Builders of display and semiconductor equipment need a clean transfer robot that they can lower through the table of a tool and bolt down. It carries bare glass sheets (360 mm along the reach, 465 mm across) and 300 mm wafers between cassettes and stations. It must turn, lift, and reach along a straight radial line without changing the panel's heading. It also carries our laser mapping sensor (55 x 98 x 17 mm, 120 g), which reads the cassette slots.

The air is dry and clean, so wear and grease must stay enclosed. Static must drain from the panel. If power fails, the arm must not sink and the panel must stay held. An existing controller connects by one power lead and two 15-pin signal leads. Dealers install and maintain the robot, so their fitters must be able to adjust the arm while it stands in the table.

| Target | Value |
|---|---|
| Yearly volume | 150 |
| Payload | 3 kg |
| Panel centre from turning axis | at least 750 mm |
| Swing radius, withdrawn, no panel | at most 400 mm |
| Lift | at least 380 mm, 254 mm/s |
| Turn | at least 300 degrees, 180 degrees/s |
| Fastest radial speed | at least 1 m/s |
| Lowest panel plane above table | at most 150 mm |
| Depth below table | at most 750 mm |
| Table | 292.1 mm opening; three 1/4 in bolts on a 313.7 mm circle |
| Droop from payload at full reach | at most 2 mm |
| Repeatability | 0.1 mm |
| Mass | at most 60 kg |
| Motor supply | 48 V, 450 W continuous |
| Plant vacuum | 60 to 80 kPa below atmosphere, 4 mm tube |

# The design

**Reach against swing**

The sheet must clear the wrist block, which ends 109 mm ahead of the wrist axis. Half of 360 mm more puts the panel's centre at least 289 mm from that axis. I put the centre of the three pads at 293 mm.

A straight slide looks simple. But a beam that turns inside a 400 mm radius brings its carriage to 400 mm at best, and the panel's centre to 693 mm. It would need telescoping stages, with open guides beside the glass. Two equal folding links do it with enclosed bearings. Reach asks for links of at least (750 - 293) / 2 = 229 mm. Swing, with a 60 mm elbow radius, allows 340 mm. I take 279.4 mm, which gives 852 mm to the panel's centre.

At that reach the 3 kg panel and the arm load the shoulder with about 50 N m, of which the panel makes 3 x 9.81 x 0.852 = 25 N m.

**One motor draws the straight line**

Separate elbow and wrist motors lose on height. A servo with its encoder is 93 mm long and a link is about 36 mm high, so the panel plane would rise from 134 mm to about 190 mm. Instead, belts tie the joints together. A fixed 72-tooth pulley drives 36 teeth at the elbow, and a fixed 30 drives 60 at the wrist. The elbow turns twice as far as the shoulder and the wrist half as far as the elbow, so the blade stays radial.

A 0.15 N m servo and a 100 to 1 strain wave reducer hang inside the lift column and give 11 N m rated, 22 N m peak. Near the folded pose the inertia is about 2 kg m², so the peak gives 11 rad/s² and full speed in 0.2 s. At peak the inner belt pulls 22 / 0.0573 = 384 N. Each run is tightened to 230 N, so the slack side keeps 230 - 192 = 38 N and the teeth stay seated.

The links are 6061-T6 tubs. Stiffness governs them, not strength: the outer floor is 9 mm thick. The 6 mm blade bends 0.45 mm under 3 kg (184 mm overhang, 1,980 mm⁴).

**A long lift in a short drum**

A steel column, 95.25 mm across, runs between six cam followers on three ground flats. The followers stand on two levels 73 mm apart, so the 50 N m loads each level with about 690 N. They only keep the column upright. The turning torque passes through a preloaded size 15 rail 83.5 mm from the axis: 20 / 0.0835 = 240 N at peak.

A 16 x 5 ball screw lifts the column. With its motor in line below, the drum would grow by 157 mm to 838 mm. The motor therefore hangs beside the screw and drives it one to one by belt. Column, arm and panel weigh about 24 kg, or 235 N, against 440 N rated. The screw turns at 254 / 5 = 51 rev/s.

**Turning without lost motion**

One arc minute of backlash moves a panel at 750 mm by 0.22 mm, twice the permitted repeatability. That rules out an ordinary gearhead. A frameless torque motor turns the whole carrier directly, with 9 N m rated and 20 N m peak, and an optical ring encoder reads the axis itself. A four-point bearing, 180 x 206 x 13, sits in the top flange, and a small guide bearing at the foot keeps the 0.6 mm air gap.

The stretched arm with a panel has about 3.6 kg m², so peak torque brings it to full speed in about 0.6 s. The carrier's two plates are joined by three bars and stiffened by two sheet skins. The rail bar, free over 534 mm, stays the carrier's softest member.

**When power fails**

Springs close both brakes. The lift needs 235 x 0.005 / 2π = 0.19 N m to hold, and a brake of its size gives about 1 N m. The turning brake grips the rim of the carrier's support plate with 20 N m. The stretched arm carries 18 J at full speed, so once the pads grip it still turns about 50 degrees if the unbraked reach drive holds. If that is driven back, the arm runs further and may fold. Past the end of travel it meets a stop with polyurethane buffers, with an estimated 1.8 kN and 500 MPa in the 8 mm stop screw.

The vacuum valve is open without current, and a check valve holds the hose if the supply fails.

**Grip on the glass**

Three fluoro-rubber lips with 25 mm openings enclose 1,473 mm², which at 60 kPa pulls 88 N. With the panel's weight, 118 N press on the pads. At full speed and reach, the panel needs 3 x 3.14² x 0.852 = 25 N inward, and 29 N with peak turning torque added. That asks for a friction of 0.25. Lips with 10.4 mm openings would pull only 15 N and ask for 0.65. The pads are dissipative and bonded with conductive epoxy, and a bonding wire runs from the blade to the frame.

**Leads and dirt**

Theta's leads climb a fixed mast inside the column and come down round it as a five-turn coil, which winds and unwinds. The lift's ribbon rolls as a hanging loop of 30 mm radius. Hose and scanner lead pass through hollow pivot shafts and take up the turning in flat spirals. A bellows would use up height, so the column passes an open gap in the centre ring, about 0.5 mm wide and 1.5 mm at the flats. A lip seal, O-rings and a close bulkhead keep the reducer's grease in.

**Making 150 a year**

Plates, links and hubs are milled or turned from 6061-T6, which needs no form tools and allows close bearing seats. Deep pockets get 7 mm corners for a stout cutter. Covers are laser-cut 5052 sheet, rolled where they go round the drum or the carrier. The arm's pulleys are hard anodised against belt wear. The column is C45, hardened, ground and chromed. Only the suction pads need a mould. Motors, reducer, screw, rail, bearings, belts, brakes and sensors are bought.

**Building and servicing**

The carrier is built round the column, lowered over the mast into the stator, and hung from the top flange. The reach drive drops in from above, then the arm goes on joint by joint, with dowels setting the blade's heading. The link covers end beside the hubs, so they lift off with the arm in place and expose both belt tensioners. The drum cover draws off downward and needs its own length free below, or the robot must be lifted out. A collar round the drum, 308 mm across, comes off before the robot passes the table. The vacuum inlet must be unscrewed first, since it reaches 144 mm from the axis and the collar's bore only 140.5 mm.

**Verdicts**

- Volume: met, with one moulding tool.
- Reach 852 mm, swing radius 351 mm at the blade's corners, lift 439 mm, turn 335 degrees: met.
- Speeds: met on the drive ratings, with 180 degrees/s, 254 mm/s and 2 x 0.279 x 2.09 = 1.17 m/s.
- Lowest panel plane 134 mm, depth 680.5 mm: met.
- Table: met with the collar off. The vacuum inlet passes the opening with only 2 mm to spare.
- Payload: the drives carry 3 kg. Grip: to be tested. The trade reckons with 0.5 on dry glass and a factor of two, which allows 0.25, and the lips' 25 mm openings just keep to it: 3 x 491 x 0.06 = 88 N, and 29 / (88 + 29) = 0.25. That leaves nothing for the lift: if it slows on its way up while the arm turns, the panel presses less, so joint ramps and the lift brake's jolt have to be worked out.
- Panel sizes: met, but the sheet clears the wrist block by only 4 mm.
- Droop: about 1.5 mm estimated, to be tested.
- Repeatability: to be tested. One encoder count is 0.009 mm of reach. Settling needs attention: how long the arm swings after a stop, and what ramps that allows, must be worked out. The inner belt is the softest piece: its 230 N comes from 1 mm of stretch in 835 mm, so at a peak pull of 384 N a 280 mm run gives by 192 x 280 / (230 x 835) = 0.28 mm. At full reach that turns the outer link by 0.28 / 28.6 = 0.0098 rad and the blade by half as much, which moves the panel by 0.0098 x (279 + 293 / 2) = 4.2 mm until the arm comes to rest. At mid lift the bare rail bar would add 0.19 mm under 240 N, or 1.9 mm at the panel, before the bolted rail helps.
- Mass: met. The pieces add up to about 52 kg.
- Supply: met, with 9.3 A x 48 V = 446 W at rated load. Peaks draw more for short times; whether the controller gives them is a question for the buyer.
- Vacuum connection, mapping sensor and controller leads: met, with a 4 mm push-in port, one power socket and two 15-pin connectors. The sensor looks away from the blade, so the robot turns half round to read a cassette, and over 25 degrees of the circle it cannot.
- Power failure: the lift holds, and so does the vacuum while the plant's pump runs; how long the check valve keeps the panel without it is to be tested. A sure stop of the arm is missed. The 50 degree run-on stays open: a stronger brake would overload the grip, so the buyer must say whether the tool has room for it. The reach has no brake and coasts. The reach servo needs a spring brake too, whose room in the column must be worked out, and so must its current: the other two brakes take (6 + 8) / 24 = 0.58 A of the controller's 0.6 A for brakes. The manual demands that the tool's doors stay locked until the arm stands still. A runaway into the turning stop at full speed meets 1,800 x 0.113 = 203 N m, ten times the motor's peak, so the panel would slide off and the belts could jump. A speed guard apart from the controller must also know the angle, and cut the motors and close the brakes while the arm can still stop short of that; its sensor and its limits must be worked out.
- Static drain: to be tested.
- Cleanliness without a bellows: missed, and to be tested once the drum has a fan. The sinking column pushes out 71 x 25.4 = 1,800 cm³ of air a second, partly by the open gap, so a filtered fan must draw more than that from the drum; its place and its supply must be worked out.
- Adjustment in the table: met for the arm, not for the electronics behind the drum cover. Whether the tool leaves the cover's 680 mm free below the robot must be asked of the buyer.

The model below still lacks the reach brake, the speed guard and the fan. I hold its release for the brake and the guard; the fan must be in before the cleanliness test.

design.py (build123d, millimetres) builds the pieces and their assembly, and ends with product, the parts list, where each made piece names the folder of its shop programs. Its other words: bodies: what moves as one, the first standing still; joins: how the copies of a body hold; joints: a tree, each at 0 in the pose drawn; stops: copies that meet at the end of a range; couples: gears, screws, belts and cables; cables: drawn only; order: each copy with the way it comes from, and how far; show: about six seconds of the product at work; stands: false if it is held, hung or bolted down; mounted: what a wall, door or bench holds; yearly: how many are made in a year; spec: the ratings, loads, sizes and flows of such a product; drives: what moves each axis; tools: tool points with their payload; tolerances: datums, sizes and fits that matter, by piece. Part 1 of 6:

FILE: design.py
"""Three-axis cleanroom robot for flat panels: theta, lift and a belt-coupled reach, with a mapping scanner."""
import math
from functools import cache

from build123d import *


# ---- Pose ----
BLADE_AZ = -65  # direction of the blade
SHOULDER_ANGLE = -8  # inner link, from the pose in which the links overlap
LIFT_HEIGHT = 23  # above the lowest position
THETA_ANGLE = -30  # from the middle of its travel
THETA_TRAVEL, STROKE, SHOULDER_SWING = 335, 439, 90
LIMIT_TRIP, OVERTRAVEL, CRUSH = 1, 5, 10  # beyond each end of the stroke: to the limit switch, to the buffer, and the buffer's free squeeze

# ---- Shop standards ----
EDGE = 0.4  # lead-in on every turned edge, and the break of a milled one
BEVEL = 0.8  # on the milled edges that show
SHEET_BREAK = 0.3  # on the cut edges of the covers that are too long to be tumbled, and on the mouths of their rebates
PILOT_PLAY = 0.05  # comes off each spigot
SEAT_PLAY = 0.08  # of a large seat whose piece is then clamped by its face
GRIP, JOURNAL_GRIP = 0.02, 0.008  # interference of pins and outer rings, and of inner rings
SLIP = 0.03  # of a dowel in the piece that is set down on it
NIP = 0.2  # by which a clamped bearing ring stands proud of its seat
KEY_RELIEF = 0.3  # between a key's top and the floor of its slot
SHIM = 0.5  # chosen at assembly to preload a pair of bearings
CORNER = 7  # inside corners of deep pockets
POINT = 140  # drill point
THREAD = {3: (0.5, 2.5), 4: (0.7, 3.3), 5: (0.8, 4.2), 6: (1, 5)}  # pitch, core hole
CLEARANCE = {3: (3.4, 6.5), 4: (4.5, 8), 5: (5.5, 10), 6: (6.6, 11)}  # hole, counterbore
SINK = {3: 4, 4: 4.5, 5: 5.5, 6: 6.5}  # depth of a counterbore
CAP, BUTTON, FLAT, GRUB = "ISO4762", "ISO7380", "ISO10642", "ISO4026"
CAP_HEAD = {3: (5.5, 2.5), 4: (7, 3), 5: (8.5, 4), 6: (10, 5)}  # ISO 4762: diameter, key
BUTTON_HEAD = {3: 5.7, 4: 7.6, 5: 9.5, 6: 10.5}  # ISO 7380
LOW_KEY = {3: 2, 4: 2.5, 5: 3, 6: 4}  # ISO 7380 and ISO 10642
CLOCK_DOWEL = (3, 10)  # one in each screwed joint that sets the blade's heading
SHEET, LID_T, SKIN_T = 1.52, 2.66, 1.21
BEND_R, BEND_K = 2, 0.43

# ---- Drum and flanges ----
HEIGHT = 690
FLANGE_D, FLANGE_RIM, FLANGE_T = 330.2, 9.5, 20
MOUNT_R, MOUNT_AZ, MOUNT_HOLE, MOUNT_SINK = 156.85, 3.5, 7.1, 6.5
JACK_SPREAD = 5.5
CENTRE_D, CENTRE_T, CENTRE_GAP = 186, 7, 0.5
CENTRE_SCREW_R, CENTRE_SCREW_AT = 84.5, 40
DRUM_ID, COVER_GAP, SEAM_GAP = 270, 0.3, 4
CHASSIS_D = DRUM_ID - 0.2
SEAM_AZ, STRIP_W = -40, 20
SEAM_LOW, SEAM_FIRST, SEAM_PITCH, SEAM_COUNT = 29, 46, 84.5, 8
COVER_SCREW_Z = 158
RIM_SCREW_PITCH = 22.5  # degrees; a row of black screws round each end makes the drum a torque tube
COLLAR_D, COLLAR_ID, COLLAR_H, COLLAR_Z = 308, 281, 48, 180
COLLAR_FLAT, COLLAR_AZ = 145, -30
COLLAR_SCREW_Z = (12, 36)

# ---- Chassis ----
BOTTOM_T, RING_T = 14, 10
POST_W, POST_R, POST_ANGLES = 15.875, 126.8, (45, 135, 225, 315)
POST_DOWEL, POST_DOWEL_AT, POST_HEAD_SINK = (3, 10), (-5, -5), 3.5
SEAM_POST = POST_ANGLES[2]
CHASSIS_AZ = SEAM_AZ - SEAM_POST  # the connector panel faces this way
FLANGE_Z = HEIGHT - FLANGE_T
RING_Z = FLANGE_Z - RING_T
RING_SCREW_R, RING_DOWEL_R, DOWEL_D = 114, 120, 6
PIN_POSITION = 0.04  # zone of the holes for the flange's dowels and the stop screw
WAY_FLOOR, WAY_ROOT, WAY_END, WAY_HALF = 4, 23, 96, 49  # fan-shaped cable way under the stator
LEAD_WAY_AT, LEAD_WAY_W, LEAD_WAY = -64, 18, (54, 112)  # groove for the stator's own leads
MOTOR_PLUGS_Y, MOTOR_PLUG_PITCH, MOTOR_PLUG_SIZE, MOTOR_PLUG_FOOT = -105, 15, (36, 9, 9), 3
PANEL_X, PANEL_W, PANEL_H, PANEL_FOOT = 120, 96, 60, 99
WINDOW_W, WINDOW_Z = 102, (15, 64)
SOCKET_Y, VALVE_Y, UPPER_ROW_Z = -32, 30, 50
SOCKET_D, SOCKET_DEPTH, VALVE_PORT, VALVE_SCREW_Y = 19, 13, 9.5, 12
VALVE_SIZE, CHECK_VALVE_L, PORT_THREAD = (13, 34, 16), 20, (5, 4)
PANEL_DRAW = 50
DSUB_Y, DSUB_W, DSUB_H, DSUB_JACK, DSUB_PEG = 25, 28, 11.4, 33.3, 4.94  # cut-out, jack posts and board pegs of a DA-15
DSUB_BODY, DSUB_SHELL, DSUB_PITCH, JACK_POST_H = (9.6, 39.2, 12.5), (6, 24.6, 7.9), (2.77, 2.84), 5
BOARD_X, BOARD_W, BOARD_T, BOARD_POST_H = (91, 119.5), 120, 1.6, 6
BOARD_POSTS = [(103, y) for y in (-44, 0, 44)]
BOARD_Z = BOTTOM_T + SHEET + BOARD_POST_H
EARTH_AT, EARTH_BARREL = (94, -68), (7, 16)  # bonding screw; offset and height of its lug's barrel
BOND_AT, BOND_BARREL, LUG_T = (72, 62), (5, 10), 0.8  # the arm's bonding wire ends here; offset and height of its lugs' barrels
HEADER_X, HEADER_H = 94.5, 7
HEADERS = {  # keyed plugs on the interface board: x, y, pins
    "theta minus": (HEADER_X, -50.5, 3), "hall": (HEADER_X, -39.5, 5), "brake": (HEADER_X, -29.5, 2), "z encoder": (HEADER_X, -19.5, 5),
    "r encoder": (HEADER_X, -6.5, 5), "arm": (HEADER_X, 7.5, 6), "z low": (HEADER_X, 19.5, 3), "z high": (HEADER_X, 28.5, 3),
    "theta encoder": (HEADER_X, 39.5, 5), "theta plus": (HEADER_X, 50.5, 3), "supply": (113, -54, 3), "valve": (113, 54, 2), "theta brake": (104.5, 54, 2)}

# ---- Bearings: bore, outside, width ----
MAIN_BEARING, GUIDE_BEARING = (180, 206, 13), (50, 65, 7)
THRUST_BEARING, FOOT_BEARING = (12, 28, 8), (10, 26, 8)
SHOULDER_BEARING, PIVOT_BEARING, IDLER_BEARING = (40, 52, 7), (30, 42, 7), (17, 35, 10)
RING_SHARE = 0.3  # each ring's part of a bearing's section

# ---- Theta drive ----
STATOR_D, STATOR_ID, STACK_H, STACK_Z, WINDING_H = 150, 116, 25, 25, 7.5
ROTOR_BORE, AIR_GAP, MAGNET_OUT = 98, 0.6, 2
HOUSING_D, HOUSING_Z, HOUSING_SCREW_R = 166, 12.5, 78
SPINDLE_D, SPINDLE_Z, SPINDLE_FLANGE, SPINDLE_H, SPINDLE_BORE, SPINDLE_SCREW_R = 80, 11, 5, 55, 41, 33
JOURNAL_H, JOURNAL_LEAD, LANDING = 27, 0.2, 1  # the carrier is set down so much lower than it runs; tolerances and heat take 0.6 of it at most
MAST_D, MAST_WALL, MAST_Z, MAST_TOP, MAST_LEDGE = 38.1, 3.175, 46, 415, 2
COIL_TOP, MAST_SLOT_L, MAST_SLOT_W = 380, 54, 18  # the middle of the ribbon where it leaves the mast
COIL_CLAMP_AT, COIL_CLAMP_SIZE, COIL_CLAMP_OPENING, COIL_CLAMP_BASE, COIL_CLAMP_SCREW_Y, MAST_FLAT = 75, (8, 52, 9), (35, 4.4), 2, 22, 0.45
HUB_D, HUB_SCREW_R, HUB_PILOT, GUIDE_SEAT = 110, 45, 1.5, 11
HUB_Z = STACK_Z - MAGNET_OUT
SCALE_D, SCALE_ID, SCALE_H, SCALE_SCREW_R, SCALE_PILOT, SCALE_PLAY = 200, 170, 8, 93, 2, 0.02
READER_AT, READER_R, READER_SIZE, READER_Z = 80, 108, (14, 36, 12), 50.5
READER_SCREW_Y, READER_BLOCK_SCREW_Y = 13, 5
DOG_W, DOG_PIVOT, DOG_HUB, DOG_R, DOG_FINGER_Z, DOG_SLOT, DOG_PLAY = 14, 58, 66, (95, 117), (-19, -9), 6, 0.1  # heights from the carrier head's underside
YOKE_X, YOKE_W, YOKE_NOSE, YOKE_T, YOKE_SCREW, DOG_BUFFER_X, DOG_SQUEEZE = (50.5, 62, 87.5), 78, 28, 6, (67.5, 33), 80, 0.2
THETA_STOP_R, THETA_SWITCH_AT = 113, 7.5  # the switches trip 1.5 degrees beyond the travel, 1.4 before the sleeve is met
STOP_SHANK, STOP_THREAD, STOP_HEAD = (8, 30), (6, 11), (13, 5.5)  # ISO 7379: diameter, length
THETA_SLEEVE, REACH_SLEEVE = (24, 12), (16, 14)  # diameter, length
REACH_PIN_L, RING_DOWEL_L = 32, 16
SWITCH_SIZE, SWITCH_SCREW_X, SWITCH_SINK = (26, 12, 7), 9, 2
FIN_D, FIN_T, PAD_GAP, BRAKE_SHIM = 235, 3.5, 0.5, 0.91  # the support plate's rim is the brake disc; heat lowers it by 0.2 at most
CALIPER_AT, CALIPER_R, CALIPER_MAGNET, CALIPER_W, CALIPER_JAW, CALIPER_SCREW_Y = 180, 108, (46, 38), 30, (7, 8), 14

# ---- Carrier ----
PLATE_D, PLATE_T, SUPPORT_Z, DRIVE_Z = 212, 12, 64, 610
SUPPORT_BORE, DRIVE_BORE = 56, 100
SUPPORT_TOP, DRIVE_TOP = SUPPORT_Z + PLATE_T, DRIVE_Z + PLATE_T
HEAD_Z, HEAD_SINK = RING_Z, 7
STATIONS = (0, 120, 240)  # one track, bar and pair of followers at each
BAR_X, BAR_W, BAR_Y, BAR_T, BAR_SCREW_X = 48.5, 44.45, 6.1, 15.875, (65, 77)
BAR_DOWEL, BAR_DOWEL_X = (4, 12), (54, 88)
ROLLER_D, ROLLER_W, STUD_D, STUD_L, STUD_NUT, NUT_NOTCH = 19, 11, 8, 20, (13, 6.8), (19, 3)
FOLLOWER_Z = (574, 647)
Z_SWITCH_X = 71
SKIN_AT, SKIN_HALF, SKIN_SCREW_AT, SKIN_Z = (180, 316), 67, (-62, -38, 38, 62), 68
# Size 15 profile rail and its carriage, to ISO 12090
RAIL_X, RAIL_SEAT, RAIL_W, RAIL_H, RAIL_WAIST, RAIL_PITCH, RAIL_SCREW_COUNT, RAIL_SINK = 83.5, 1, 15, 15, 11, 60, 9, (7.5, 5.3)
CARRIAGE_W, CARRIAGE_H, CARRIAGE_L, CARRIAGE_BODY, CARRIAGE_GAP, CARRIAGE_HOLES, CARRIAGE_Z = 34, 28, 61.4, 39.4, 4.3, 26, 7
RAIL_BRACKET_X, RAIL_BRACKET_T, RAIL_BRACKET_H, RAIL_FOOT_X, RAIL_FOOT_Y, RAIL_FOOT_T = 62, 8, 36, 92, -46, 10
RAIL_FOOT_SCREWS = [(67, -39), (86, -39)]
CHANNEL_AT, CHANNEL_X, CHANNEL_W, CHANNEL_LEG, CHANNEL_SCREW_Y = 180, 92, 80, 38, 12
CHANNEL_TAB, CHANNEL_END, CHANNEL_WINDOW, WINDOW_CORNER = 36, 22, (22, 20), 3
CHANNEL_CLIP_Z, CLIP_DEPTH, NARROW_CLIP, WIDE_CLIP = (180, 300), 7, 5, 19
CLAMP_SIZE, CLAMP_OPENING, CLAMP_SCREW_Y, PLATE_CLAMP_R, PLATE_CLAMP_AT = (8, 34, 7), (18, 4.4), 13, 44, (60, 180, 300)
LOOP_X, LOOP_R, LOOP_CLAMP_Z, CHANNEL_WINDOW_Z = 72, 30, 349, 372  # the lift's ribbon rolls at 7.5 times its thickness
POST_CLIP_Z, BAR_CLIP_Z, SWITCH_LEAD_X, MOTOR_LEAD_X = (150, 350, 550), (260, 390), 88, 79

# ---- Lift ----
COLUMN_D = 95.25
COLUMN_BORE, COLUMN_ID, COLUMN_SEATS = 82, 82.55, (5, 45)  # the bore is ground out at both ends
COLUMN_LOW, TRACK_DEPTH, COLUMN_ROUND = 116, 1, 53.5
COLUMN_SCREW_R = (COLUMN_D + COLUMN_ID) / 4
TRACK_R = COLUMN_D / 2 - TRACK_DEPTH
COLUMN_Z = COLUMN_LOW + LIFT_HEIGHT
# The lift's drive
HOLDER_T, HOLDER_PILOT, HOLDER_FUNNEL = 12, 2, 1.5
GUARD_D, GUARD_WALL, GUARD_FOOT, GUARD_PLUG = 72, 1, 4, (2, 12)  # its foot above the holder's underside; its plug's roof and skirt
GUARD_TOP = MAST_TOP + LIFT_HEIGHT + OVERTRAVEL + CRUSH + 5
RAIL_ARM = [(20, -20), (15, -45), (60, -55), (93, -47), (93, -32), (58, -32), (44, -14)]
LOOP_POST_SIZE, LOOP_POST_SCREW_X, LOOP_POST_CLAMP_Z = (34, 12, 16), 6, 11
LOOP_ARM_ROOT = [(54, -37), (46, -24), (30, -24), (30, -8), (58, -8)]
COLUMN_SLOT_AT, COLUMN_SLOT_Z, COLUMN_SLOT_W = 162, (20, 52), 24
Z_SWITCH_Z = (COLUMN_LOW - HOLDER_T - LIMIT_TRIP, COLUMN_LOW + STROKE + LIMIT_TRIP)
SCREW_D, SCREW_LEAD, SCREW_R, SCREW_AT = 16, 5, 80, 96
SCREW_TOP, SCREW_JOURNAL, SCREW_END_D = DRIVE_Z - 10, 26, 10
CIRCLIP_GROOVE, CIRCLIP_T, CIRCLIP_B, CIRCLIP_LUG, CIRCLIP_GAP = (9.6, 1.1), 1, 1.8, 3.3, 2.4  # DIN 471 10 x 1
NUT_D, NUT_L, NUT_FLANGE, NUT_FLAT, NUT_T, NUT_SCREW_R, NIPPLE_X = 28, 42, 48, 40, 10, 19, 21
NIPPLE_THREAD_L, GREASE_WAY_X, GREASE_WAY_D = 7, 20, 2.5  # the nipple's blind thread; the way on from it into the nut's flange
BUFFER_D, BUFFER_H, BUFFER_R, BUFFER_AT = 15, 20, 60, 74  # the lift's 5.5 J at full speed squeeze one by 5 to 8
THRUST_D, THRUST_FLANGE, THRUST_FLANGE_T, THRUST_LIP, THRUST_CAP_T, THRUST_SCREW_R = 36, 53, 9, 2, 4, 21.7
Z_MOTOR_D, Z_MOTOR_L, Z_MOTOR_R, Z_MOTOR_PILOT, Z_MOTOR_SCREW_R, Z_MOTOR_SLIDE = 57, 110, 82, 22, 21, 3
BRAKE_L, ENCODER_D, ENCODER_L = 29, 36, 18
SERVO_PLUG, SERVO_PLUG_Z, Z_PLUG_AT, R_PLUG_AT = (9, 8, 12), 3, (-20, -40, -50), (255, 165)  # motor, (brake,) encoder
Z_PITCH, Z_TEETH, Z_BELT_TEETH = 3, 30, 75
Z_PULLEY_Z, Z_PULLEY_FACE, Z_PULLEY_RIM, Z_PULLEY_L, Z_PULLEY_HUB = DRIVE_TOP + 5, 10.3, 1.2, 20.2, 20
SHAFT_FLAT = 0.5

# ---- Reach drive, heights from the top of the column ----
TOP_RING_D, TOP_RING_T, TOP_BOSS_D, TOP_BOSS_H, TOP_RING_DEPTH = 118, 6.5, 78, 20, 40
TOP_RIM_D, TOP_RIM_T = 124, 2
REDUCER_D, REDUCER_ID, REDUCER_SCREW_R, REDUCER_PILOT, REDUCER_HEAD_Z = 70, 54, 31, 2, -13
FLEX_Z, FLEX_L, FLEX_D, FLEX_BOSS, FLEX_BORE, FLEX_BOSS_T, FLEX_SCREW_R = -113, 21.4, 43, 27.2, 10, 3.6, 9.5
SPLINE_D, SPLINE_T, SPLINE_SCREW_R, WAVE_HUB, REDUCER_RATIO = 60, 6.5, 27, 4.6, 100
SPLINE_Z = FLEX_Z - FLEX_L
R_PLATE_T, R_MOTOR_D, R_MOTOR_L, R_MOTOR_PILOT, R_MOTOR_SCREW_R, R_SHAFT_D = 15, 42, 75, 22, 16, 8
MOTOR_PILOT_H, SEAL_W, O_RING, O_RING_SEAT = 2, 7, (46, 1.2), 1
R_MOTOR_Z = SPLINE_Z - SPLINE_T - R_PLATE_T
SHAFT_TOP, SHAFT_NECK, SHAFT_BORE, SHAFT_SCREW_R, SHAFT_DOWEL = 26, 30, 18, 14.5, (4, 16)
HOUSING_SLOT_Z, HOUSING_SLOT_W, SHAFT_SLOT_Z, SHAFT_SLOT_W, EDGING_T = (-105, -75), 24, (-80, -45), 16, 1
DISC_D, DISC_Z, DISC_T, DISC_SCREW_R, DISC_GROOVE = 195, 23, 11, 89.5, 6
HOME_R, HOME_SWITCH_X, HOME_SWITCH_Z, FLAG_R, FLAG_END, FLAG_T = 127, 66.5, 11.5, (39.5, 71), -95, 0.91
VANE_SCREW_R, FLAG_SCREW_AT, FLAG_SLIDE, KEY_HOLE, KEY_POSE = 46, (-75, -15), 4, 10, 60
STOP_R, STOP_AT, STRIKER_W, STRIKER_T, STRIKER_R, STRIKER_SPREAD = 75, 74, 20, 3, 55, 30  # it strikes 2 degrees beyond full stretch
STRIKER_LUG, STRIKER_DROP = (62, 81), 12

# ---- Arm ----
LINK = 279.4
SHOULDER_D, ELBOW_D, WRIST_D = 218, 120, 110
INNER_Z, INNER_H, LINK_GAP, OUTER_H = 743, 37, 11, 35
OUTER_Z = INNER_Z + INNER_H + LINK_GAP
RIM, LID_PLAY = 2.5, 0.2
INNER_LID_X, OUTER_LID_X, LID_SCREW_INSET = (48, 216), (60, 185), 8
LID_END = LINK - 6  # the covers end beside the hubs, so that they lift off with the arm in place
SPACER_D, CAP_D, CAP_T, RUNNING_GAP = 106, 100, 6, 0.5
# Inside the links
FLOOR, OUTER_FLOOR, WALL, BOSS_R = 5, 9, 4.5, 5.5
LEDGE_R, BELT_ROOM = 84, [(0, 60), (165, 60), (215, 42), (LINK, 42)]  # outside these the inner link is solid
CAP_ROOM_D, CAP_SKIN, CAP_SCREW_R = 82, 1.5, 45.5
PIVOT_BORE, PIVOT_FLANGE_D, PIVOT_FLANGE_T, PIVOT_FLANGE_R, PIVOT_SINK, PIVOT_END_R = 16, 72, 4, 31, 1, 11.5
FLOOR_SLOT, FLOOR_SLOT_W, TROUGH_END = (19.5, 46), 11, 80
NOTCH_H, LINER_WALL, LINER_FLARE = 3, 1, 17.2
NECK_D, NECK_SCREW_R, SPACER_PILOT, SPACER_SCREW_R = 60, 25.5, 44, 46
TRAY_D, TRAY_T, TRAY_WALL, TRAY_H, TRAY_GATE = 106, 2, (34, 44), 9, (-5, 13)
ELBOW_SEAT, ELBOW_TOP, ELBOW_SHAFT_TOP = 7.5, 42, 62
WRIST_SEAT, WRIST_TOP, RETAINER_T = 10, 40, 3
PITCH, PITCH_DEPTH, TEETH_H, PULLEY_RIM = 5, 0.57, 11.5, 1.5
GROOVE_DEPTH, GROOVE_R, GROOVE_FLARE, GROOVE_TIP_R = 2.2, 1.62, 6, 0.48  # HTD 5M groove, with room for the anodising
INNER_TEETH, OUTER_TEETH, INNER_BELT_TEETH, OUTER_BELT_TEETH = (72, 36), (30, 60), 167, 158
INNER_BELT_Z, OUTER_BELT_Z, BELT_STRETCH = 13.5, 16.3, 1  # 230 N in each run; the peak torque pulls 384 N
IDLER_X, IDLER_THROW, IDLER_BOSS_D, IDLER_HEAD, IDLER_FLATS = 145, 3.5, 20, (22, 2), 19  # the throw takes up 1.2 of belt each way
SENSOR_X, SENSOR_SIZE, SENSOR_SCREW = 165, (30, 12, 12), (9, 9.5)
ARM_BOARD_AT, ARM_BOARD_SIZE, ARM_POST_H, ARM_POST_X = (132, 22), (44, 24), 5, 17.5
ARM_HEADERS = {"feed": (-4.5, -7.5, 6), "home": (-7, 7.5, 3), "vacuum": (3, 7.5, 3), "scanner": (9, -7.5, 4)}
INNER_BOND_AT, OUTER_BOND_AT, FLANGE_DOWEL, ELBOW_DOWEL = (190, -15), (145, 26), (3, 8), (3, 16)
BRACKET_X, BRACKET_Y, BRACKET_SIZE, BRACKET_GAP, BRACKET_SCREW_Y = (110, 180), 8, (8, 24, 7), 4.4, 8.5

# ---- Wrist, blade and scanner ----
BLOCK_L, BLOCK_H, BLOCK_GAP, BLOCK_BOSS_D = 109, 29, 4, 100
BLOCK_Z = OUTER_Z + OUTER_H + BLOCK_GAP
BLADE_X, BLADE_T, BLADE_SEAT, BLADE_CORNER = (62, 348), 6, 6.5, 9
PADS, PAD_D, PAD_H, PAD_SINK = [(240, 0), (320, -38), (320, 38)], 24.6, 2.5, 1.5
PAD_LIP_D, PAD_LIP_T = 26.6, 0.8  # the lip's opening is 25, for the grip
SCANNER_X, SCANNER_W, SCANNER_H, SCANNER_BULGE, SCANNER_LEAD_Z = (-60, 38), 55, 17, 6, 12
SCANNER_CORNER, SCANNER_BOOT = 4, 8
GROMMET_AT, GROMMET_HOLE = (62, 11), 7
# Inside the block and under the blade
BLOCK_FLOOR = 13
BLOCK_LID_SCREWS = [(x, y * (WRIST_D / 2 - LID_SCREW_INSET)) for x in (12, 84) for y in (-1, 1)]
BLADE_SCREWS = [(x, y) for x in (71, 97) for y in (-30, 30)]
LEVEL_SCREWS = [(69, -17), (69, 17), (99, 0)]
BLADE_PINS, BLADE_BOND_AT, BOND_WAY = [(84, -30), (84, 30)], (86, -17), (17, 11)
PORT_X, PORT_SLOT, PORT_SLOT_W, PORT_AXIS_H, PORT_REACH = 86, (65, 93), 13, 12, 18.5
DUCT_W, DUCT_DEPTH, STRIP_SEAT_W, CLOSING_T, PAD_HOLE, PAD_CHAMBER = 5, 2.4, 13, 0.91, 2.5, 0.8
SCANNER_SCREWS = [(-30, 0), (30, 0)]
SCANNER_PLUG_AT, SCANNER_PLUG, SCANNER_PLUG_H = (39, 38), (6.5, 22), 9  # it passes the grommet's hole


# ---- Places ----
def polar(r, angle):
    return r * math.cos(math.radians(angle)), r * math.sin(math.radians(angle))


def circle_of(r, count, first=0, x=0):
    return [(x + px, py) for px, py in (polar(r, first + k * 360 / count) for k in range(count))]


def turned_by(angle, points):
    return [(x * math.cos(math.radians(angle)) - y * math.sin(math.radians(angle)), x * math.sin(math.radians(angle)) + y * math.cos(math.radians(angle))) for x, y in points]


def on(points, z):
    """Places on a face that looks up."""
    return [Pos(x, y, z) for x, y in points]


def under(points, z):
    """Places on a face that looks down."""
    return [Pos(x, y, z) * Rot(180, 0, 0) for x, y in points]


def facing(angle, x, y, z):
    """A place on an upright face that looks along x, all turned by angle. Its own x points down."""
    return Rot(0, 0, angle) * Pos(x, y, z) * Rot(0, 90, 0)


def within(frame, places):
    return [frame * place for place in places]


def half_width(x, d0, d1):
    """Of a link's straight flank, x along it."""
    lean = math.asin((d0 - d1) / 2 / LINK)
    return (d0 / 2 - x * math.sin(lean)) / math.cos(lean)


def ring_od(bearing):
    """Outside of a bearing's inner ring: the largest shoulder that may touch it."""
    return round(bearing[0] + RING_SHARE * (bearing[1] - bearing[0]), 1)


def ring_id(bearing):
    """Inside of a bearing's outer ring."""
    return round(bearing[1] - RING_SHARE * (bearing[1] - bearing[0]), 1)


def pitch_r(teeth, pitch=PITCH):
    return teeth * pitch / (2 * math.pi)


def tip_r(teeth):
    return round(pitch_r(teeth) - PITCH_DEPTH, 2)


INNER_AZ = BLADE_AZ - 90 + SHOULDER_ANGLE
ELBOW_TURN = 180 - 2 * SHOULDER_ANGLE
WRIST_TURN = SHOULDER_ANGLE - 90
CHASSIS = Rot(0, 0, CHASSIS_AZ)
CARRIER = Rot(0, 0, BLADE_AZ)
COLUMN_TOP = CARRIER * Pos(0, 0, INNER_Z)
INNER = Pos(0, 0, INNER_Z) * Rot(0, 0, INNER_AZ)
ELBOW = INNER * Pos(LINK, 0, 0) * Rot(0, 0, ELBOW_TURN)
OUTER = ELBOW * Pos(0, 0, OUTER_Z - INNER_Z)
WRIST = OUTER * Pos(LINK, 0, 0) * Rot(0, 0, WRIST_TURN)
BLOCK = WRIST * Pos(0, 0, BLOCK_Z - OUTER_Z)
DOG_AT = CHASSIS_AZ + 180 - BLADE_AZ + THETA_ANGLE  # opposite the stop pin in mid travel

Z_CENTRES = (Z_BELT_TEETH - Z_TEETH) * Z_PITCH / 2
Z_MOTOR_AT = SCREW_AT - math.degrees(math.acos((SCREW_R ** 2 + Z_MOTOR_R ** 2 - Z_CENTRES ** 2) / (2 * SCREW_R * Z_MOTOR_R)))
SCREW_XY, Z_MOTOR_XY, BUFFER_XY = polar(SCREW_R, SCREW_AT), polar(Z_MOTOR_R, Z_MOTOR_AT), polar(BUFFER_R, BUFFER_AT)
Z_BELT_AT = math.degrees(math.atan2(Z_MOTOR_XY[1] - SCREW_XY[1], Z_MOTOR_XY[0] - SCREW_XY[0]))

POSTS = [polar(POST_R, a) for a in POST_ANGLES]
POST_PINS = [p for a in POST_ANGLES for p in turned_by(a, [(POST_R + POST_DOWEL_AT[0], POST_DOWEL_AT[1])])]
SEAM_Z = [SEAM_LOW] + [SEAM_FIRST + k * SEAM_PITCH for k in range(SEAM_COUNT)]
RIM_SCREW_AT = [k * RIM_SCREW_PITCH for k in range(round(360 / RIM_SCREW_PITCH)) if k * RIM_SCREW_PITCH % 90]  # from the seam; the posts' own screws are in the way at each quarter
RIM_SCREW_Z = (BOTTOM_T / 2, RING_Z + RING_T / 2)
MOTOR_PLUG_SCREWS = [(0, MOTOR_PLUGS_Y + way * MOTOR_PLUG_PITCH / 2) for way in (-1, 1)]
CALIPER_SCREWS = [(CALIPER_R, -CALIPER_SCREW_Y), (CALIPER_R, CALIPER_SCREW_Y)]
MOUNTS, JACKS, HOISTS = (circle_of(MOUNT_R, 3, MOUNT_AZ - CHASSIS_AZ + k * JACK_SPREAD) for k in (0, 1, -1))
RING_SCREWS, RING_DOWELS = circle_of(RING_SCREW_R, 8, 22.5), circle_of(RING_DOWEL_R, 2, 90)
HOUSING_SCREWS = [polar(HOUSING_SCREW_R, 45 + 67.5 * k) for k in range(5)]
SPINDLE_SCREWS = circle_of(SPINDLE_SCREW_R, 4)[1:]
READER_BLOCK_SCREWS = turned_by(READER_AT, [(READER_R, -READER_BLOCK_SCREW_Y), (READER_R, READER_BLOCK_SCREW_Y)])
READER_SCREWS = [(0, -READER_SCREW_Y), (0, READER_SCREW_Y)]
SWITCH_SCREWS = [(-SWITCH_SCREW_X, 0), (SWITCH_SCREW_X, 0)]
THETA_SWITCHES = [Rot(0, 0, way * THETA_SWITCH_AT) * Pos(THETA_STOP_R, 0, 0) * Rot(180, 0, 0) for way in (-1, 1)]
HUB_SCREWS, SCALE_SCREWS = circle_of(HUB_SCREW_R, 6, 30), circle_of(SCALE_SCREW_R, 3, 30)
BAR_SCREWS, BAR_PINS = ([p for a in STATIONS for p in turned_by(a, [(x, BAR_Y + BAR_T / 2) for x in xs])] for xs in (BAR_SCREW_X, BAR_DOWEL_X))
SKIN_SCREW_Z = ((SKIN_Z + SUPPORT_TOP) / 2, DRIVE_Z + PLATE_T / 2)
RAIL_Y, RAIL_MIDDLE, RAIL_L = BAR_Y + RAIL_SEAT, (SUPPORT_TOP + DRIVE_Z) / 2, DRIVE_Z - SUPPORT_TOP - 2
RAIL_SCREWS = [((k - RAIL_SCREW_COUNT // 2) * RAIL_PITCH, 0) for k in range(RAIL_SCREW_COUNT)]
CARRIAGE_SCREWS = [(x * CARRIAGE_HOLES / 2, y * CARRIAGE_HOLES / 2) for x in (-1, 1) for y in (-1, 1)]
CLAMP_SCREWS = [(0, -CLAMP_SCREW_Y), (0, CLAMP_SCREW_Y)]
PLATE_CLAMPS = [Rot(0, 0, a) * Pos(PLATE_CLAMP_R, 0, 0) for a in PLATE_CLAMP_AT]
LOOP_POST_Y = CHANNEL_W / 2 - 2 * LOOP_R - CLAMP_OPENING[1]  # the face that the ribbon's moving end is clamped to
LOOP_POST_PLACE = Rot(0, 0, CHANNEL_AT) * Pos(LOOP_X, LOOP_POST_Y - LOOP_POST_SIZE[1] / 2, 0)
LOOP_POST_SCREWS = [(-LOOP_POST_SCREW_X, 0), (LOOP_POST_SCREW_X, 0)]
CENTRE_SCREWS = circle_of(CENTRE_SCREW_R, 6, CENTRE_SCREW_AT)
DOG_SCREWS = [(YOKE_SCREW[0], way * YOKE_SCREW[1]) for way in (-1, 1)]
DOG_LOW, YOKE_GAP = DOG_SLOT - STOP_SHANK[1], DOG_W + 2 * (BUFFER_H - DOG_SQUEEZE)
DOG_BUFFERS = [facing(a, -YOKE_GAP / 2, -way * DOG_BUFFER_X, DOG_LOW + BUFFER_D / 2) for a, way in ((90, 1), (-90, -1))]
MAST_BORE, MAST_SLOT_Z = MAST_D - 2 * MAST_WALL, (COIL_TOP - MAST_SLOT_L / 2, COIL_TOP + MAST_SLOT_L / 2)
COIL_CLAMP = facing(COIL_CLAMP_AT, MAST_D / 2 - MAST_FLAT, 0, COIL_TOP) * Rot(0, 0, 90)
COIL_CLAMP_SCREWS = [(0, -COIL_CLAMP_SCREW_Y), (0, COIL_CLAMP_SCREW_Y)]
COLUMN_SCREWS = circle_of(COLUMN_SCREW_R, 6, 30)
NUT_SCREWS, THRUST_SCREWS = circle_of(NUT_SCREW_R, 4, 45), circle_of(THRUST_SCREW_R, 4, 45)
Z_MOTOR_SCREWS, R_MOTOR_SCREWS = circle_of(Z_MOTOR_SCREW_R, 4), circle_of(R_MOTOR_SCREW_R, 4, 45)  # the Z belt passes between its motor's screws
NUT_PLACE = Pos(*SCREW_XY) * Rot(0, 0, SCREW_AT)
Z_MOTOR_PLACE = Pos(*Z_MOTOR_XY) * Rot(0, 0, Z_BELT_AT)
REDUCER_SCREWS, SPLINE_SCREWS, FLEX_SCREWS = circle_of(REDUCER_SCREW_R, 4, CHANNEL_AT + 45), circle_of(SPLINE_SCREW_R, 12), circle_of(FLEX_SCREW_R, 6)
SHAFT_SCREWS, SHAFT_DOWELS = circle_of(SHAFT_SCREW_R, 6)[1:], circle_of(SHAFT_SCREW_R, 2, 90)
SHAFT_SLOT_AT = CHANNEL_AT + 90  # faces the housing's slot when the links overlap
DISC_SCREWS = circle_of(DISC_SCREW_R, 9, 20)[1:-1]
STOP_PINS = [polar(STOP_R, -STOP_AT), polar(STOP_R, STOP_AT)]
FLAG_SCREWS, STRIKER_SCREWS = ([polar(VANE_SCREW_R, a) for a in angles] for angles in (FLAG_SCREW_AT, (-STRIKER_SPREAD, STRIKER_SPREAD)))
HOME_SWITCH = Pos(HOME_SWITCH_X, 0, HOME_SWITCH_Z) * Rot(0, 0, 90)
PIVOT_SCREWS, SPACER_SCREWS = circle_of(PIVOT_FLANGE_R, 6, 30), circle_of(SPACER_SCREW_R, 6)
PIVOT_ENDS, NECK_SCREWS, CAP_SCREWS = circle_of(PIVOT_END_R, 4, 45), circle_of(NECK_SCREW_R, 6, 30), circle_of(CAP_SCREW_R, 4, 45)
FLANGE_PIN, END_PIN, NECK_PIN = ([(r, 0)] for r in (PIVOT_FLANGE_R, PIVOT_END_R, NECK_SCREW_R))
INNER_LID_SCREWS = [(x, way * (half_width(x, SHOULDER_D, ELBOW_D) - LID_SCREW_INSET)) for x in INNER_LID_X for way in (-1, 1)]
OUTER_LID_SCREWS = [(x, way * (half_width(x, ELBOW_D, WRIST_D) - LID_SCREW_INSET)) for x in OUTER_LID_X for way in (-1, 1)]
SENSOR_SCREWS = [(-SENSOR_SCREW[0], -SENSOR_SCREW[1]), (SENSOR_SCREW[0], -SENSOR_SCREW[1])]
ARM_POSTS = [(-ARM_POST_X, 2), (ARM_POST_X, 2)]
BRACKET_SCREWS = [(0, -BRACKET_SCREW_Y), (0, BRACKET_SCREW_Y)]


# ---- Belt lines ----
def belt_line(wheels):
    """For wheels (x, y, pitch radius) in anticlockwise order, the radius negative where the belt's back runs on one:
    for each, the heading at which the belt arrives, the length that lies on it and the straight run that follows."""
    leaving = []
    for (x0, y0, r0), (x1, y1, r1) in zip(wheels, wheels[1:] + wheels[:1]):
        span = math.hypot(x1 - x0, y1 - y0)
        leaving.append((math.atan2(y1 - y0, x1 - x0) - math.asin((r1 - r0) / span), math.sqrt(span ** 2 - (r1 - r0) ** 2)))
    return [(came, abs(r) * (math.copysign(1, r) * (goes - came) % math.tau), run) for (_, _, r), (came, _), (goes, run) in zip(wheels, leaving[-1:] + leaving, leaving)]


def belt_point(wheels, s, out):
    """The point s along the pitch line and out beyond it."""
    line = belt_line(wheels)
    s %= sum(wrap + run for _, wrap, run in line)
    for (x, y, r), (came, wrap, run) in zip(wheels, line):
        if s <= wrap + run:
            heading, on_run = came + min(s, wrap) / r, max(s - wrap, 0)
            return x + (r + out) * math.sin(heading) + on_run * math.cos(heading), y - (r + out) * math.cos(heading) + on_run * math.sin(heading)
        s -= wrap + run


def tooth_place(wheels, k, pitch):
    """How far along the pitch line the belt's tooth k lies. Both runs pull alike, so each has half of the belt's stretch."""
    line = belt_line(wheels)
    stretch = math.remainder(sum(wrap + run for _, wrap, run in line), pitch)
    _, first_wrap, first_run = line[0]
    return k * pitch + (stretch / 2 if k * pitch > first_wrap + first_run / 2 else 0)


def groove_angle(wheels, index, pitch=PITCH):
    """Where a tooth of the belt lies on that wheel."""
    k = math.ceil(sum(wrap + run for _, wrap, run in belt_line(wheels)[:index]) / pitch)
    x, y = belt_point(wheels, tooth_place(wheels, k, pitch), 0)
    return math.degrees(math.atan2(y - wheels[index][1], x - wheels[index][0]))


def link_wheels(teeth, belt_teeth):
    """A link's two pulleys, with the idler pushed in until the belt has its working stretch."""
    slack, taut = -80, 0
    for _ in range(40):
        y = (slack + taut) / 2
        wheels = [(0, 0, pitch_r(teeth[0])), (IDLER_X, y, -IDLER_BEARING[1] / 2 - BELT_BACK[PITCH]), (LINK, 0, pitch_r(teeth[1]))]
        line = belt_line(wheels)
        slack, taut = (y, taut) if line[1][1] > 50 or sum(wrap + run for _, wrap, run in line) < belt_teeth * PITCH + BELT_STRETCH else (slack, y)
    return wheels


BELT_W = {5: 10, 3: 9}
BELT_BACK = {5: 1.17, 3: 0.85}  # beyond the pitch line
BELT_TOOTH = {5: (0.55, 2.06, 1.49, 0.43), 3: (0.36, 1.14, 0.85, 0.25)}  # HTD: its root inside the pitch line, height, crown radius, root radius
INNER_WHEELS, OUTER_WHEELS = link_wheels(INNER_TEETH, INNER_BELT_TEETH), link_wheels(OUTER_TEETH, OUTER_BELT_TEETH)
Z_WHEELS = [(0, 0, pitch_r(Z_TEETH, Z_PITCH)), (Z_CENTRES, 0, pitch_r(Z_TEETH, Z_PITCH))]
INNER_IDLER, OUTER_IDLER = INNER_WHEELS[1][:2], OUTER_WHEELS[1][:2]


# ---- Features that many pieces have; each works on the part that is being built ----
UP = (Align.CENTER, Align.CENTER, Align.MIN)
DOWN = (Align.CENTER, Align.CENTER, Align.MAX)


def disc(d, z0, z1, at=(0, 0), mode=Mode.ADD):
    with Locations((*at, z0)):
        Cylinder(d / 2, z1 - z0, align=UP, mode=mode)


def cuboid(x0, x1, y0, y1, z0, z1, mode=Mode.ADD):
    with Locations((x0, y0, z0)):
        Box(x1 - x0, y1 - y0, z1 - z0, align=Align.MIN, mode=mode)


def holes(places, d, depth):
    with Locations(*places):
        Cylinder(d / 2, depth, align=DOWN, mode=Mode.SUBTRACT)


def drilled(places, d, depth):
    """Blind holes that end in the drill's point."""
    holes(places, d, depth)
    with Locations(*[place * Pos(0, 0, -depth) for place in places]):
        Cone(0, d / 2, d / 2 / math.tan(math.radians(POINT / 2)), align=DOWN, mode=Mode.SUBTRACT)


def tapped(places, size, depth):
    """Blind threads, with two pitches of core hole under them."""
    pitch, core = THREAD[size]
    holes(places, size, depth)
    drilled(places, core, depth + 2 * pitch)


def dowelled(places, dowel, fit):
    """Blind holes for half a dowel's length."""
    drilled(places, dowel[0] + fit, dowel[1] / 2 + 1)


def clearance(places, size, depth, sink=0):
    holes(places, CLEARANCE[size][0], depth)
    if sink:
        holes(places, CLEARANCE[size][1], sink)


def countersunk(places, size, depth):
    """For ISO 10642 heads, flush."""
    clearance(places, size, depth)
    with Locations(*places):
        Cone(size / 2, 1.12 * size, 0.62 * size, align=DOWN, mode=Mode.SUBTRACT)


def socket(z, key, depth):
    with Locations((0, 0, z)):
        add(prism(key, -depth, 0), mode=Mode.SUBTRACT)


def prism(across_flats, z0, z1):
    corners = [(x, y, z0) for x, y in circle_of(across_flats / math.sqrt(3), 6)]
    return Solid.extrude(Face(Wire.make_polygon(corners)), (0, 0, z1 - z0))


def section(corners, edge=EDGE):
    """Half section of a round piece from (diameter, z) corners, anticlockwise; its outside corners get a lead-in."""
    points = [Vector(d / 2, 0, z) for d, z in corners]
    outline = []
    for before, here, after in zip(points[-1:] + points, points, points[1:] + points[:1]):
        a, b = before - here, after - here
        if edge and here.X > 0 and a.cross(b).Y > 0 and abs(a.dot(b)) < 1e-6 and min(a.length, b.length) > 2.2 * edge:
            outline += [here + a.normalized() * edge, here + b.normalized() * edge]
        else:
            outline.append(here)
    return Face(Wire.make_polygon(outline))


def eased(sketch, radius):
    """The sketch with the inside corners that a cutter leaves when it is milled as a pocket."""
    return Face(sketch.face().outer_wire().offset_2d(-radius).offset_2d(radius))


def blended(sketch, radius):
    """The sketch with the inside corners that a cutter leaves when it is milled from outside."""
    return Face(sketch.face().outer_wire().offset_2d(radius).offset_2d(-radius))


def cut_down(face, z0, z1):
    extrude(Pos(0, 0, z0) * face, amount=z1 - z0, dir=(0, 0, 1), mode=Mode.SUBTRACT)


def raise_up(face, z0, z1):
    extrude(Pos(0, 0, z0) * face, amount=z1 - z0, dir=(0, 0, 1))


def rim_of(part, z):
    """Outer edges of the largest flat face at that height."""
    return max((f for f in part.faces().filter_by(Plane.XY) if abs(f.center().Z - z) < 1e-4), key=lambda f: f.bounding_box().diagonal).outer_wire().edges()


def mouth_of(part, d, z):
    return [e for e in part.edges().filter_by(GeomType.CIRCLE) if abs(e.radius - d / 2) < 1e-4 and abs(e.arc_center.Z - z) < 1e-4]


def cut_edges(shell):
    """Of a rolled sheet, on both of its faces."""
    return [e for face in shell.faces().filter_by(GeomType.CYLINDER) for e in face.edges()]


def link_outline(d0, d1, inset=0):
    lean = math.degrees(math.asin((d0 - d1) / 2 / LINK))
    (x0, y0), (x1, y1) = polar(d0 / 2 - inset, 90 - lean), polar(d1 / 2 - inset, 90 - lean)
    with BuildSketch() as outline:
        with BuildLine():
            Line((x0, -y0), (LINK + x1, -y1))
            ThreePointArc((LINK + x1, -y1), (LINK + d1 / 2 - inset, 0), (LINK + x1, y1))
            Line((LINK + x1, y1), (x0, y0))
            ThreePointArc((x0, y0), (inset - d0 / 2, 0), (x0, -y0))
        make_face()
    return outline.sketch.face()


def inner_room(r):
    """In the inner link: a round of that radius, the belt's way, and at the far end a round that closes on the elbow spacer."""
    with BuildSketch() as room:
        Circle(r)
        Polygon(*[(x, -y) for x, y in BELT_ROOM], *BELT_ROOM[::-1], align=None)
        with Locations((LINK, 0)):
            Circle(SPACER_D / 2 + RUNNING_GAP)
    return room.sketch.face()


def cover_outline(d0, d1, play=0):
    with BuildSketch() as outline:
        add(link_outline(d0, d1, RIM + play))
        with Locations((LID_END - play, 0)):
            Rectangle(d0, d0, align=(Align.MIN, Align.CENTER), mode=Mode.SUBTRACT)
        fillet(outline.vertices().group_by(Axis.X)[-1], CORNER - play)
    return outline.sketch.face()


def sector(r0, r1, start, end):
    with BuildSketch() as ring:
        with BuildLine():
            inner, outer = (CenterArc((0, 0), r, start, end - start) for r in (r0, r1))
            Line(inner @ 0, outer @ 0)
            Line(inner @ 1, outer @ 1)
        make_face()
    return ring.sketch


def block_outline(inset=0, corner=0):
    with BuildSketch() as outline:
        Circle(WRIST_D / 2 - inset)
        Rectangle(BLOCK_L - inset, WRIST_D - 2 * inset, align=(Align.MIN, Align.CENTER))
        if corner:
            fillet(outline.vertices().group_by(Axis.X)[-1], corner)
    return outline.sketch.face()


def room_of(outline, screws):
    """A tub's pocket: its inside outline less the bosses for the cover's screws."""
    with BuildSketch() as room:
        add(outline)
        for x, y in screws:
            with Locations((x, y + math.copysign(BOSS_R, y))):
                SlotCenterToCenter(2 * BOSS_R, 2 * BOSS_R, rotation=90, mode=Mode.SUBTRACT)
    return eased(room.sketch, CORNER)


def groove_side(teeth):
    """One side of the groove that lies on x: the centre of its root, where the flank begins and ends, the centre of the tip radius, and where that meets the land."""
    tips, along, across = tip_r(teeth), Vector(polar(1, GROOVE_FLARE)), Vector(polar(1, GROOVE_FLARE + 90))
    root = Vector(tips - GROOVE_DEPTH + GROOVE_R, 0)
    beside = root + across * (GROOVE_R + GROOVE_TIP_R)
    flank = along * (math.sqrt((tips - GROOVE_TIP_R) ** 2 - beside.dot(across) ** 2) - beside.dot(along))
    return [(p.X, p.Y) for p in (root, root + across * GROOVE_R, root + across * GROOVE_R + flank, beside + flank, (beside + flank).normalized() * tips)]

def grooves(teeth, first, z0):
    """HTD grooves: a round root, flared flanks and a radius at each tip."""
    (x, _), low, high, _, land = groove_side(teeth)
    with BuildSketch(mode=Mode.PRIVATE) as groove:
        with BuildLine():
            RadiusArc((x - GROOVE_R, 0), low, GROOVE_R)
            Line(low, high)
            RadiusArc(high, land, -GROOVE_TIP_R)
            Polyline(land, (land[0] + 1, land[1]), (land[0] + 1, 0))
            mirror(about=Plane.XZ)
        make_face()
    with BuildSketch() as cuts:
        with PolarLocations(0, teeth, first):
            add(groove.sketch)
    cut_down(cuts.sketch, z0, z0 + TEETH_H)


def upright_slot(angle, x0, x1, z, width, inset=0, mode=Mode.SUBTRACT):
    """A round-ended slot from z[0] to z[1] through a round wall."""
    with BuildSketch(Plane(facing(angle, x0, 0, sum(z) / 2)), mode=Mode.PRIVATE) as slot:
        SlotOverall(z[1] - z[0] - 2 * inset, width - 2 * inset)
    extrude(slot.sketch, amount=x1 - x0, mode=mode)


def rim_threads(z):
    """For the drum's row of screws."""
    tapped([facing(SEAM_POST + a, CHASSIS_D / 2, 0, z) for a in RIM_SCREW_AT], 3, 7.5)


def rolled(r, half_angle, thickness=SHEET):
    """Section of a sheet rolled about z to the inside radius r, to each side of -x."""
    return sector(r, r + thickness, 180 - half_angle, 180 + half_angle)


# ======== Chassis ========
def make_bottom_flange():
    with BuildPart() as flange:
        disc(CHASSIS_D, 0, BOTTOM_T)
        disc(HOUSING_D, HOUSING_Z, BOTTOM_T, mode=Mode.SUBTRACT)  # pilot of the stator housing
        disc(SPINDLE_D, SPINDLE_Z, BOTTOM_T, mode=Mode.SUBTRACT)  # pilot of the spindle
        with BuildSketch(mode=Mode.PRIVATE) as way:
            Circle(WAY_ROOT)
            Polygon((0, -WAY_ROOT), (WAY_END - 20, -WAY_HALF), (WAY_END, -WAY_HALF), (WAY_END, WAY_HALF), (WAY_END - 20, WAY_HALF), (0, WAY_ROOT), align=None)
        cut_down(eased(way.sketch, CORNER), WAY_FLOOR, BOTTOM_T)
        with BuildSketch(Plane.XY.offset(WAY_FLOOR)):
            with Locations(polar(sum(LEAD_WAY) / 2, LEAD_WAY_AT)):
                SlotOverall(LEAD_WAY[1] - LEAD_WAY[0], LEAD_WAY_W, rotation=LEAD_WAY_AT)
        extrude(amount=BOTTOM_T, mode=Mode.SUBTRACT)
        chamfer(rim_of(flange, 0) + rim_of(flange, BOTTOM_T).filter_by(lambda e: e.length > CHASSIS_D), BEVEL)
        clearance(under(POSTS, 0), 6, BOTTOM_T, sink=SINK[6])
        clearance(under(HOUSING_SCREWS + READER_BLOCK_SCREWS, 0), 4, BOTTOM_T, sink=SINK[4])
        holes(on(SPINDLE_SCREWS, SPINDLE_Z), 4, SPINDLE_Z)
        clearance(under(BOARD_POSTS, 0), 3, BOTTOM_T, sink=SINK[3])
        tapped(on([EARTH_AT], BOTTOM_T), 4, 9)
        tapped(on([BOND_AT], BOTTOM_T), 3, 8)
        clearance(under(turned_by(CALIPER_AT, CALIPER_SCREWS), 0), 5, BOTTOM_T, sink=SINK[5])
        tapped(on(MOTOR_PLUG_SCREWS, BOTTOM_T), 3, 8)
        dowelled(on(POST_PINS, BOTTOM_T), POST_DOWEL, -GRIP)
        rim_threads(RIM_SCREW_Z[0])
    return flange.part


def make_post():
    length = RING_Z - BOTTOM_T
    with BuildPart() as post:
        Box(POST_W, POST_W, length, align=UP)
        tapped(on([(0, 0)], length), 6, 11)
        tapped(under([(0, 0)], 0), 6, 10)
        dowelled(on([POST_DOWEL_AT], length) + under([POST_DOWEL_AT], 0), POST_DOWEL, SLIP)
        holes([facing(0, POST_W / 2, 0, z - BOTTOM_T) for z in [*SEAM_Z, COVER_SCREW_Z]], 3, POST_W)
    return post.part


def make_chassis_ring():
    with BuildPart() as ring:
        disc(CHASSIS_D, 0, RING_T)
        disc(ring_id(MAIN_BEARING), 0, RING_T, mode=Mode.SUBTRACT)  # its edge clamps the main bearing's outer ring
        chamfer(rim_of(ring, 0), BEVEL)
        clearance(on(POSTS, RING_T), 6, RING_T, sink=POST_HEAD_SINK)
        dowelled(under(POST_PINS, 0), POST_DOWEL, -GRIP)
        rim_threads(RIM_SCREW_Z[1] - RING_Z)
        clearance(on(RING_SCREWS, RING_T), 5, RING_T)
        holes(on(RING_DOWELS, RING_T), DOWEL_D + SLIP, RING_T)
        holes(on([(THETA_STOP_R, 0)], RING_T), STOP_SHANK[0] + SLIP, RING_T)  # backs the stop screw's shoulder when the dog strikes
        holes([switch * place for switch in THETA_SWITCHES for place in on(SWITCH_SCREWS, 0)], 3, RING_T)
    return ring.part


def make_top_flange():
    seat = MAIN_BEARING[1] + SEAT_PLAY
    with BuildPart() as flange:
        disc(CHASSIS_D, NIP, FLANGE_T)
        disc(FLANGE_D, FLANGE_T - FLANGE_RIM, FLANGE_T)
        disc(CENTRE_D + 2 * CENTRE_GAP, 0, FLANGE_T, mode=Mode.SUBTRACT)
        disc(ring_id(MAIN_BEARING), 0, MAIN_BEARING[2] + 1, mode=Mode.SUBTRACT)
        disc(seat, 0, MAIN_BEARING[2], mode=Mode.SUBTRACT)
        chamfer(rim_of(flange, FLANGE_T) + mouth_of(flange, seat, NIP), BEVEL)
        holes(on(MOUNTS, FLANGE_T), MOUNT_HOLE, FLANGE_RIM)
        holes(on(MOUNTS, FLANGE_T), CLEARANCE[6][1], MOUNT_SINK)
        holes(on(JACKS + HOISTS, FLANGE_T), 6, FLANGE_RIM)
        underside = FLANGE_T - FLANGE_RIM
        mouths = [(CENTRE_D + 2 * CENTRE_GAP, FLANGE_T), (CLEARANCE[6][1], FLANGE_T), (6, FLANGE_T), (MOUNT_HOLE, underside), (6, underside)]
        chamfer(rim_of(flange, NIP) + rim_of(flange, underside) + [e for d, z in mouths for e in mouth_of(flange, d, z)], EDGE)
        tapped(under(RING_SCREWS, NIP), 5, 12)
        tapped(under([(THETA_STOP_R, 0)], NIP), STOP_THREAD[0], 13)
        drilled(under(RING_DOWELS, NIP), DOWEL_D - GRIP, 10)
    return flange.part


COVER_H = HEIGHT - FLANGE_RIM - 2 * COVER_GAP
COVER_HALF = 180 - math.degrees(SEAM_GAP / DRUM_ID)
STRIP_R = DRUM_ID / 2 + SHEET
STRIP_HALF = math.degrees(STRIP_W / 2 / STRIP_R)
COVER_SCREW_AT = [a - SEAM_POST for a in POST_ANGLES if a != SEAM_POST]
WINDOW_HALF = math.degrees(WINDOW_W / DRUM_ID)
COVER_HOLES = [(a, COVER_SCREW_Z) for a in COVER_SCREW_AT] + [(a, z) for z in RIM_SCREW_Z for a in RIM_SCREW_AT]


def make_drum_cover():
    """The seam lies toward +x."""
    with BuildPart() as cover:
        raise_up(rolled(DRUM_ID / 2, COVER_HALF), 0, COVER_H)
        with BuildSketch(Plane.XY.offset(WINDOW_Z[0] - COVER_GAP)):  # window for the plugs
            Polygon((0, 0), polar(DRUM_ID, -SEAM_POST - WINDOW_HALF), polar(DRUM_ID, -SEAM_POST + WINDOW_HALF), align=None)
        extrude(amount=WINDOW_Z[1] - WINDOW_Z[0], mode=Mode.SUBTRACT)
        chamfer(cut_edges(cover), SHEET_BREAK)
        clearance([facing(a, STRIP_R + 1, 0, z - COVER_GAP) for a, z in COVER_HOLES], 3, 4)
    return cover.part


def make_seam_strip():
    with BuildPart() as strip:
        raise_up(rolled(STRIP_R, STRIP_HALF), 0, COVER_H)
        chamfer(cut_edges(strip), SHEET_BREAK)
        clearance([facing(180, STRIP_R + SHEET + 1, 0, z - COVER_GAP) for z in SEAM_Z], 3, 4)
    return strip.part


def make_collar():
    with BuildPart() as collar:
        with BuildSketch():
            Circle(COLLAR_D / 2)
            Circle(COLLAR_ID / 2, mode=Mode.SUBTRACT)
            with PolarLocations(COLLAR_FLAT, 3):
                Rectangle(COLLAR_D, COLLAR_D, align=(Align.MIN, Align.CENTER), mode=Mode.SUBTRACT)
        extrude(amount=COLLAR_H)
        chamfer(rim_of(collar, 0) + rim_of(collar, COLLAR_H), BEVEL)
        holes([facing(a, COLLAR_FLAT, 0, z) for a in STATIONS for z in COLLAR_SCREW_Z], 4, 6)
    return collar.part


def make_connector_panel():
    """An angle whose foot lies under the board's posts. With the drum off and three screws out from below, both draw out on the slack of their leads, so that a hand reaches the plugs."""
    with BuildPart() as panel:
        with BuildSketch(Plane.XZ) as angle:
            Polygon((PANEL_FOOT - PANEL_X, 0), (SHEET, 0), (SHEET, PANEL_H), (0, PANEL_H), (0, SHEET), (PANEL_FOOT - PANEL_X, SHEET), align=None)
            fillet([v for v in angle.vertices() if (Vector(v) - Vector(SHEET, 0)).length < 0.01], BEND_R + SHEET)
            fillet([v for v in angle.vertices() if (Vector(v) - Vector(0, SHEET)).length < 0.01], BEND_R)
        extrude(amount=PANEL_W / 2, both=True)
        for (y, z), d in PANEL_HOLES:
            holes([facing(0, SHEET, y, z)], d, SHEET)
        for y in (-DSUB_Y, DSUB_Y):
            cuboid(0, SHEET, y - DSUB_W / 2, y + DSUB_W / 2, DSUB_Z - DSUB_H / 2, DSUB_Z + DSUB_H / 2, Mode.SUBTRACT)
        clearance(on([(x - PANEL_X, y) for x, y in BOARD_POSTS], SHEET), 3, SHEET)
    return panel.part


DSUB_Z = BOARD_Z + BOARD_T + DSUB_BODY[2] / 2 - BOTTOM_T
JACK_POSTS = [side * DSUB_Y + way * DSUB_JACK / 2 for side in (-1, 1) for way in (-1, 1)]
PANEL_HOLES = [((SOCKET_Y, UPPER_ROW_Z - BOTTOM_T), SOCKET_D + 0.2), ((VALVE_Y, UPPER_ROW_Z - BOTTOM_T), VALVE_PORT + 0.5),
               *[((VALVE_Y + way * VALVE_SCREW_Y, UPPER_ROW_Z - BOTTOM_T), CLEARANCE[3][0]) for way in (-1, 1)],
               *[((y, DSUB_Z), 3.2) for y in JACK_POSTS]]


def make_interface_board():
    with BuildPart() as board:
        Box(BOARD_X[1] - BOARD_X[0], BOARD_W, BOARD_T, align=(Align.MIN, Align.CENTER, Align.MIN))
        pegs = [(BOARD_X[1] - DSUB_PEG, y) for y in JACK_POSTS]
        holes(on([(x - BOARD_X[0], y) for x, y in BOARD_POSTS + pegs], BOARD_T), 3.2, BOARD_T)
    return board.part


# ======== Theta drive ========
def make_stator_housing():
    seat, top = STACK_Z - HOUSING_Z, STACK_Z + STACK_H + 2 - HOUSING_Z
    with BuildPart() as housing:
        outside, bond, lip = HOUSING_D - PILOT_PLAY, STATOR_D + 0.06, STATOR_D - 4
        revolve(section([(lip, 0), (outside, 0), (outside, top), (bond, top), (bond, seat), (lip, seat)]), Axis.Z)
        tapped(under(HOUSING_SCREWS, 0), 4, 9.5)
    return housing.part


GUIDE_Z = HUB_Z + GUIDE_SEAT - GUIDE_BEARING[2]
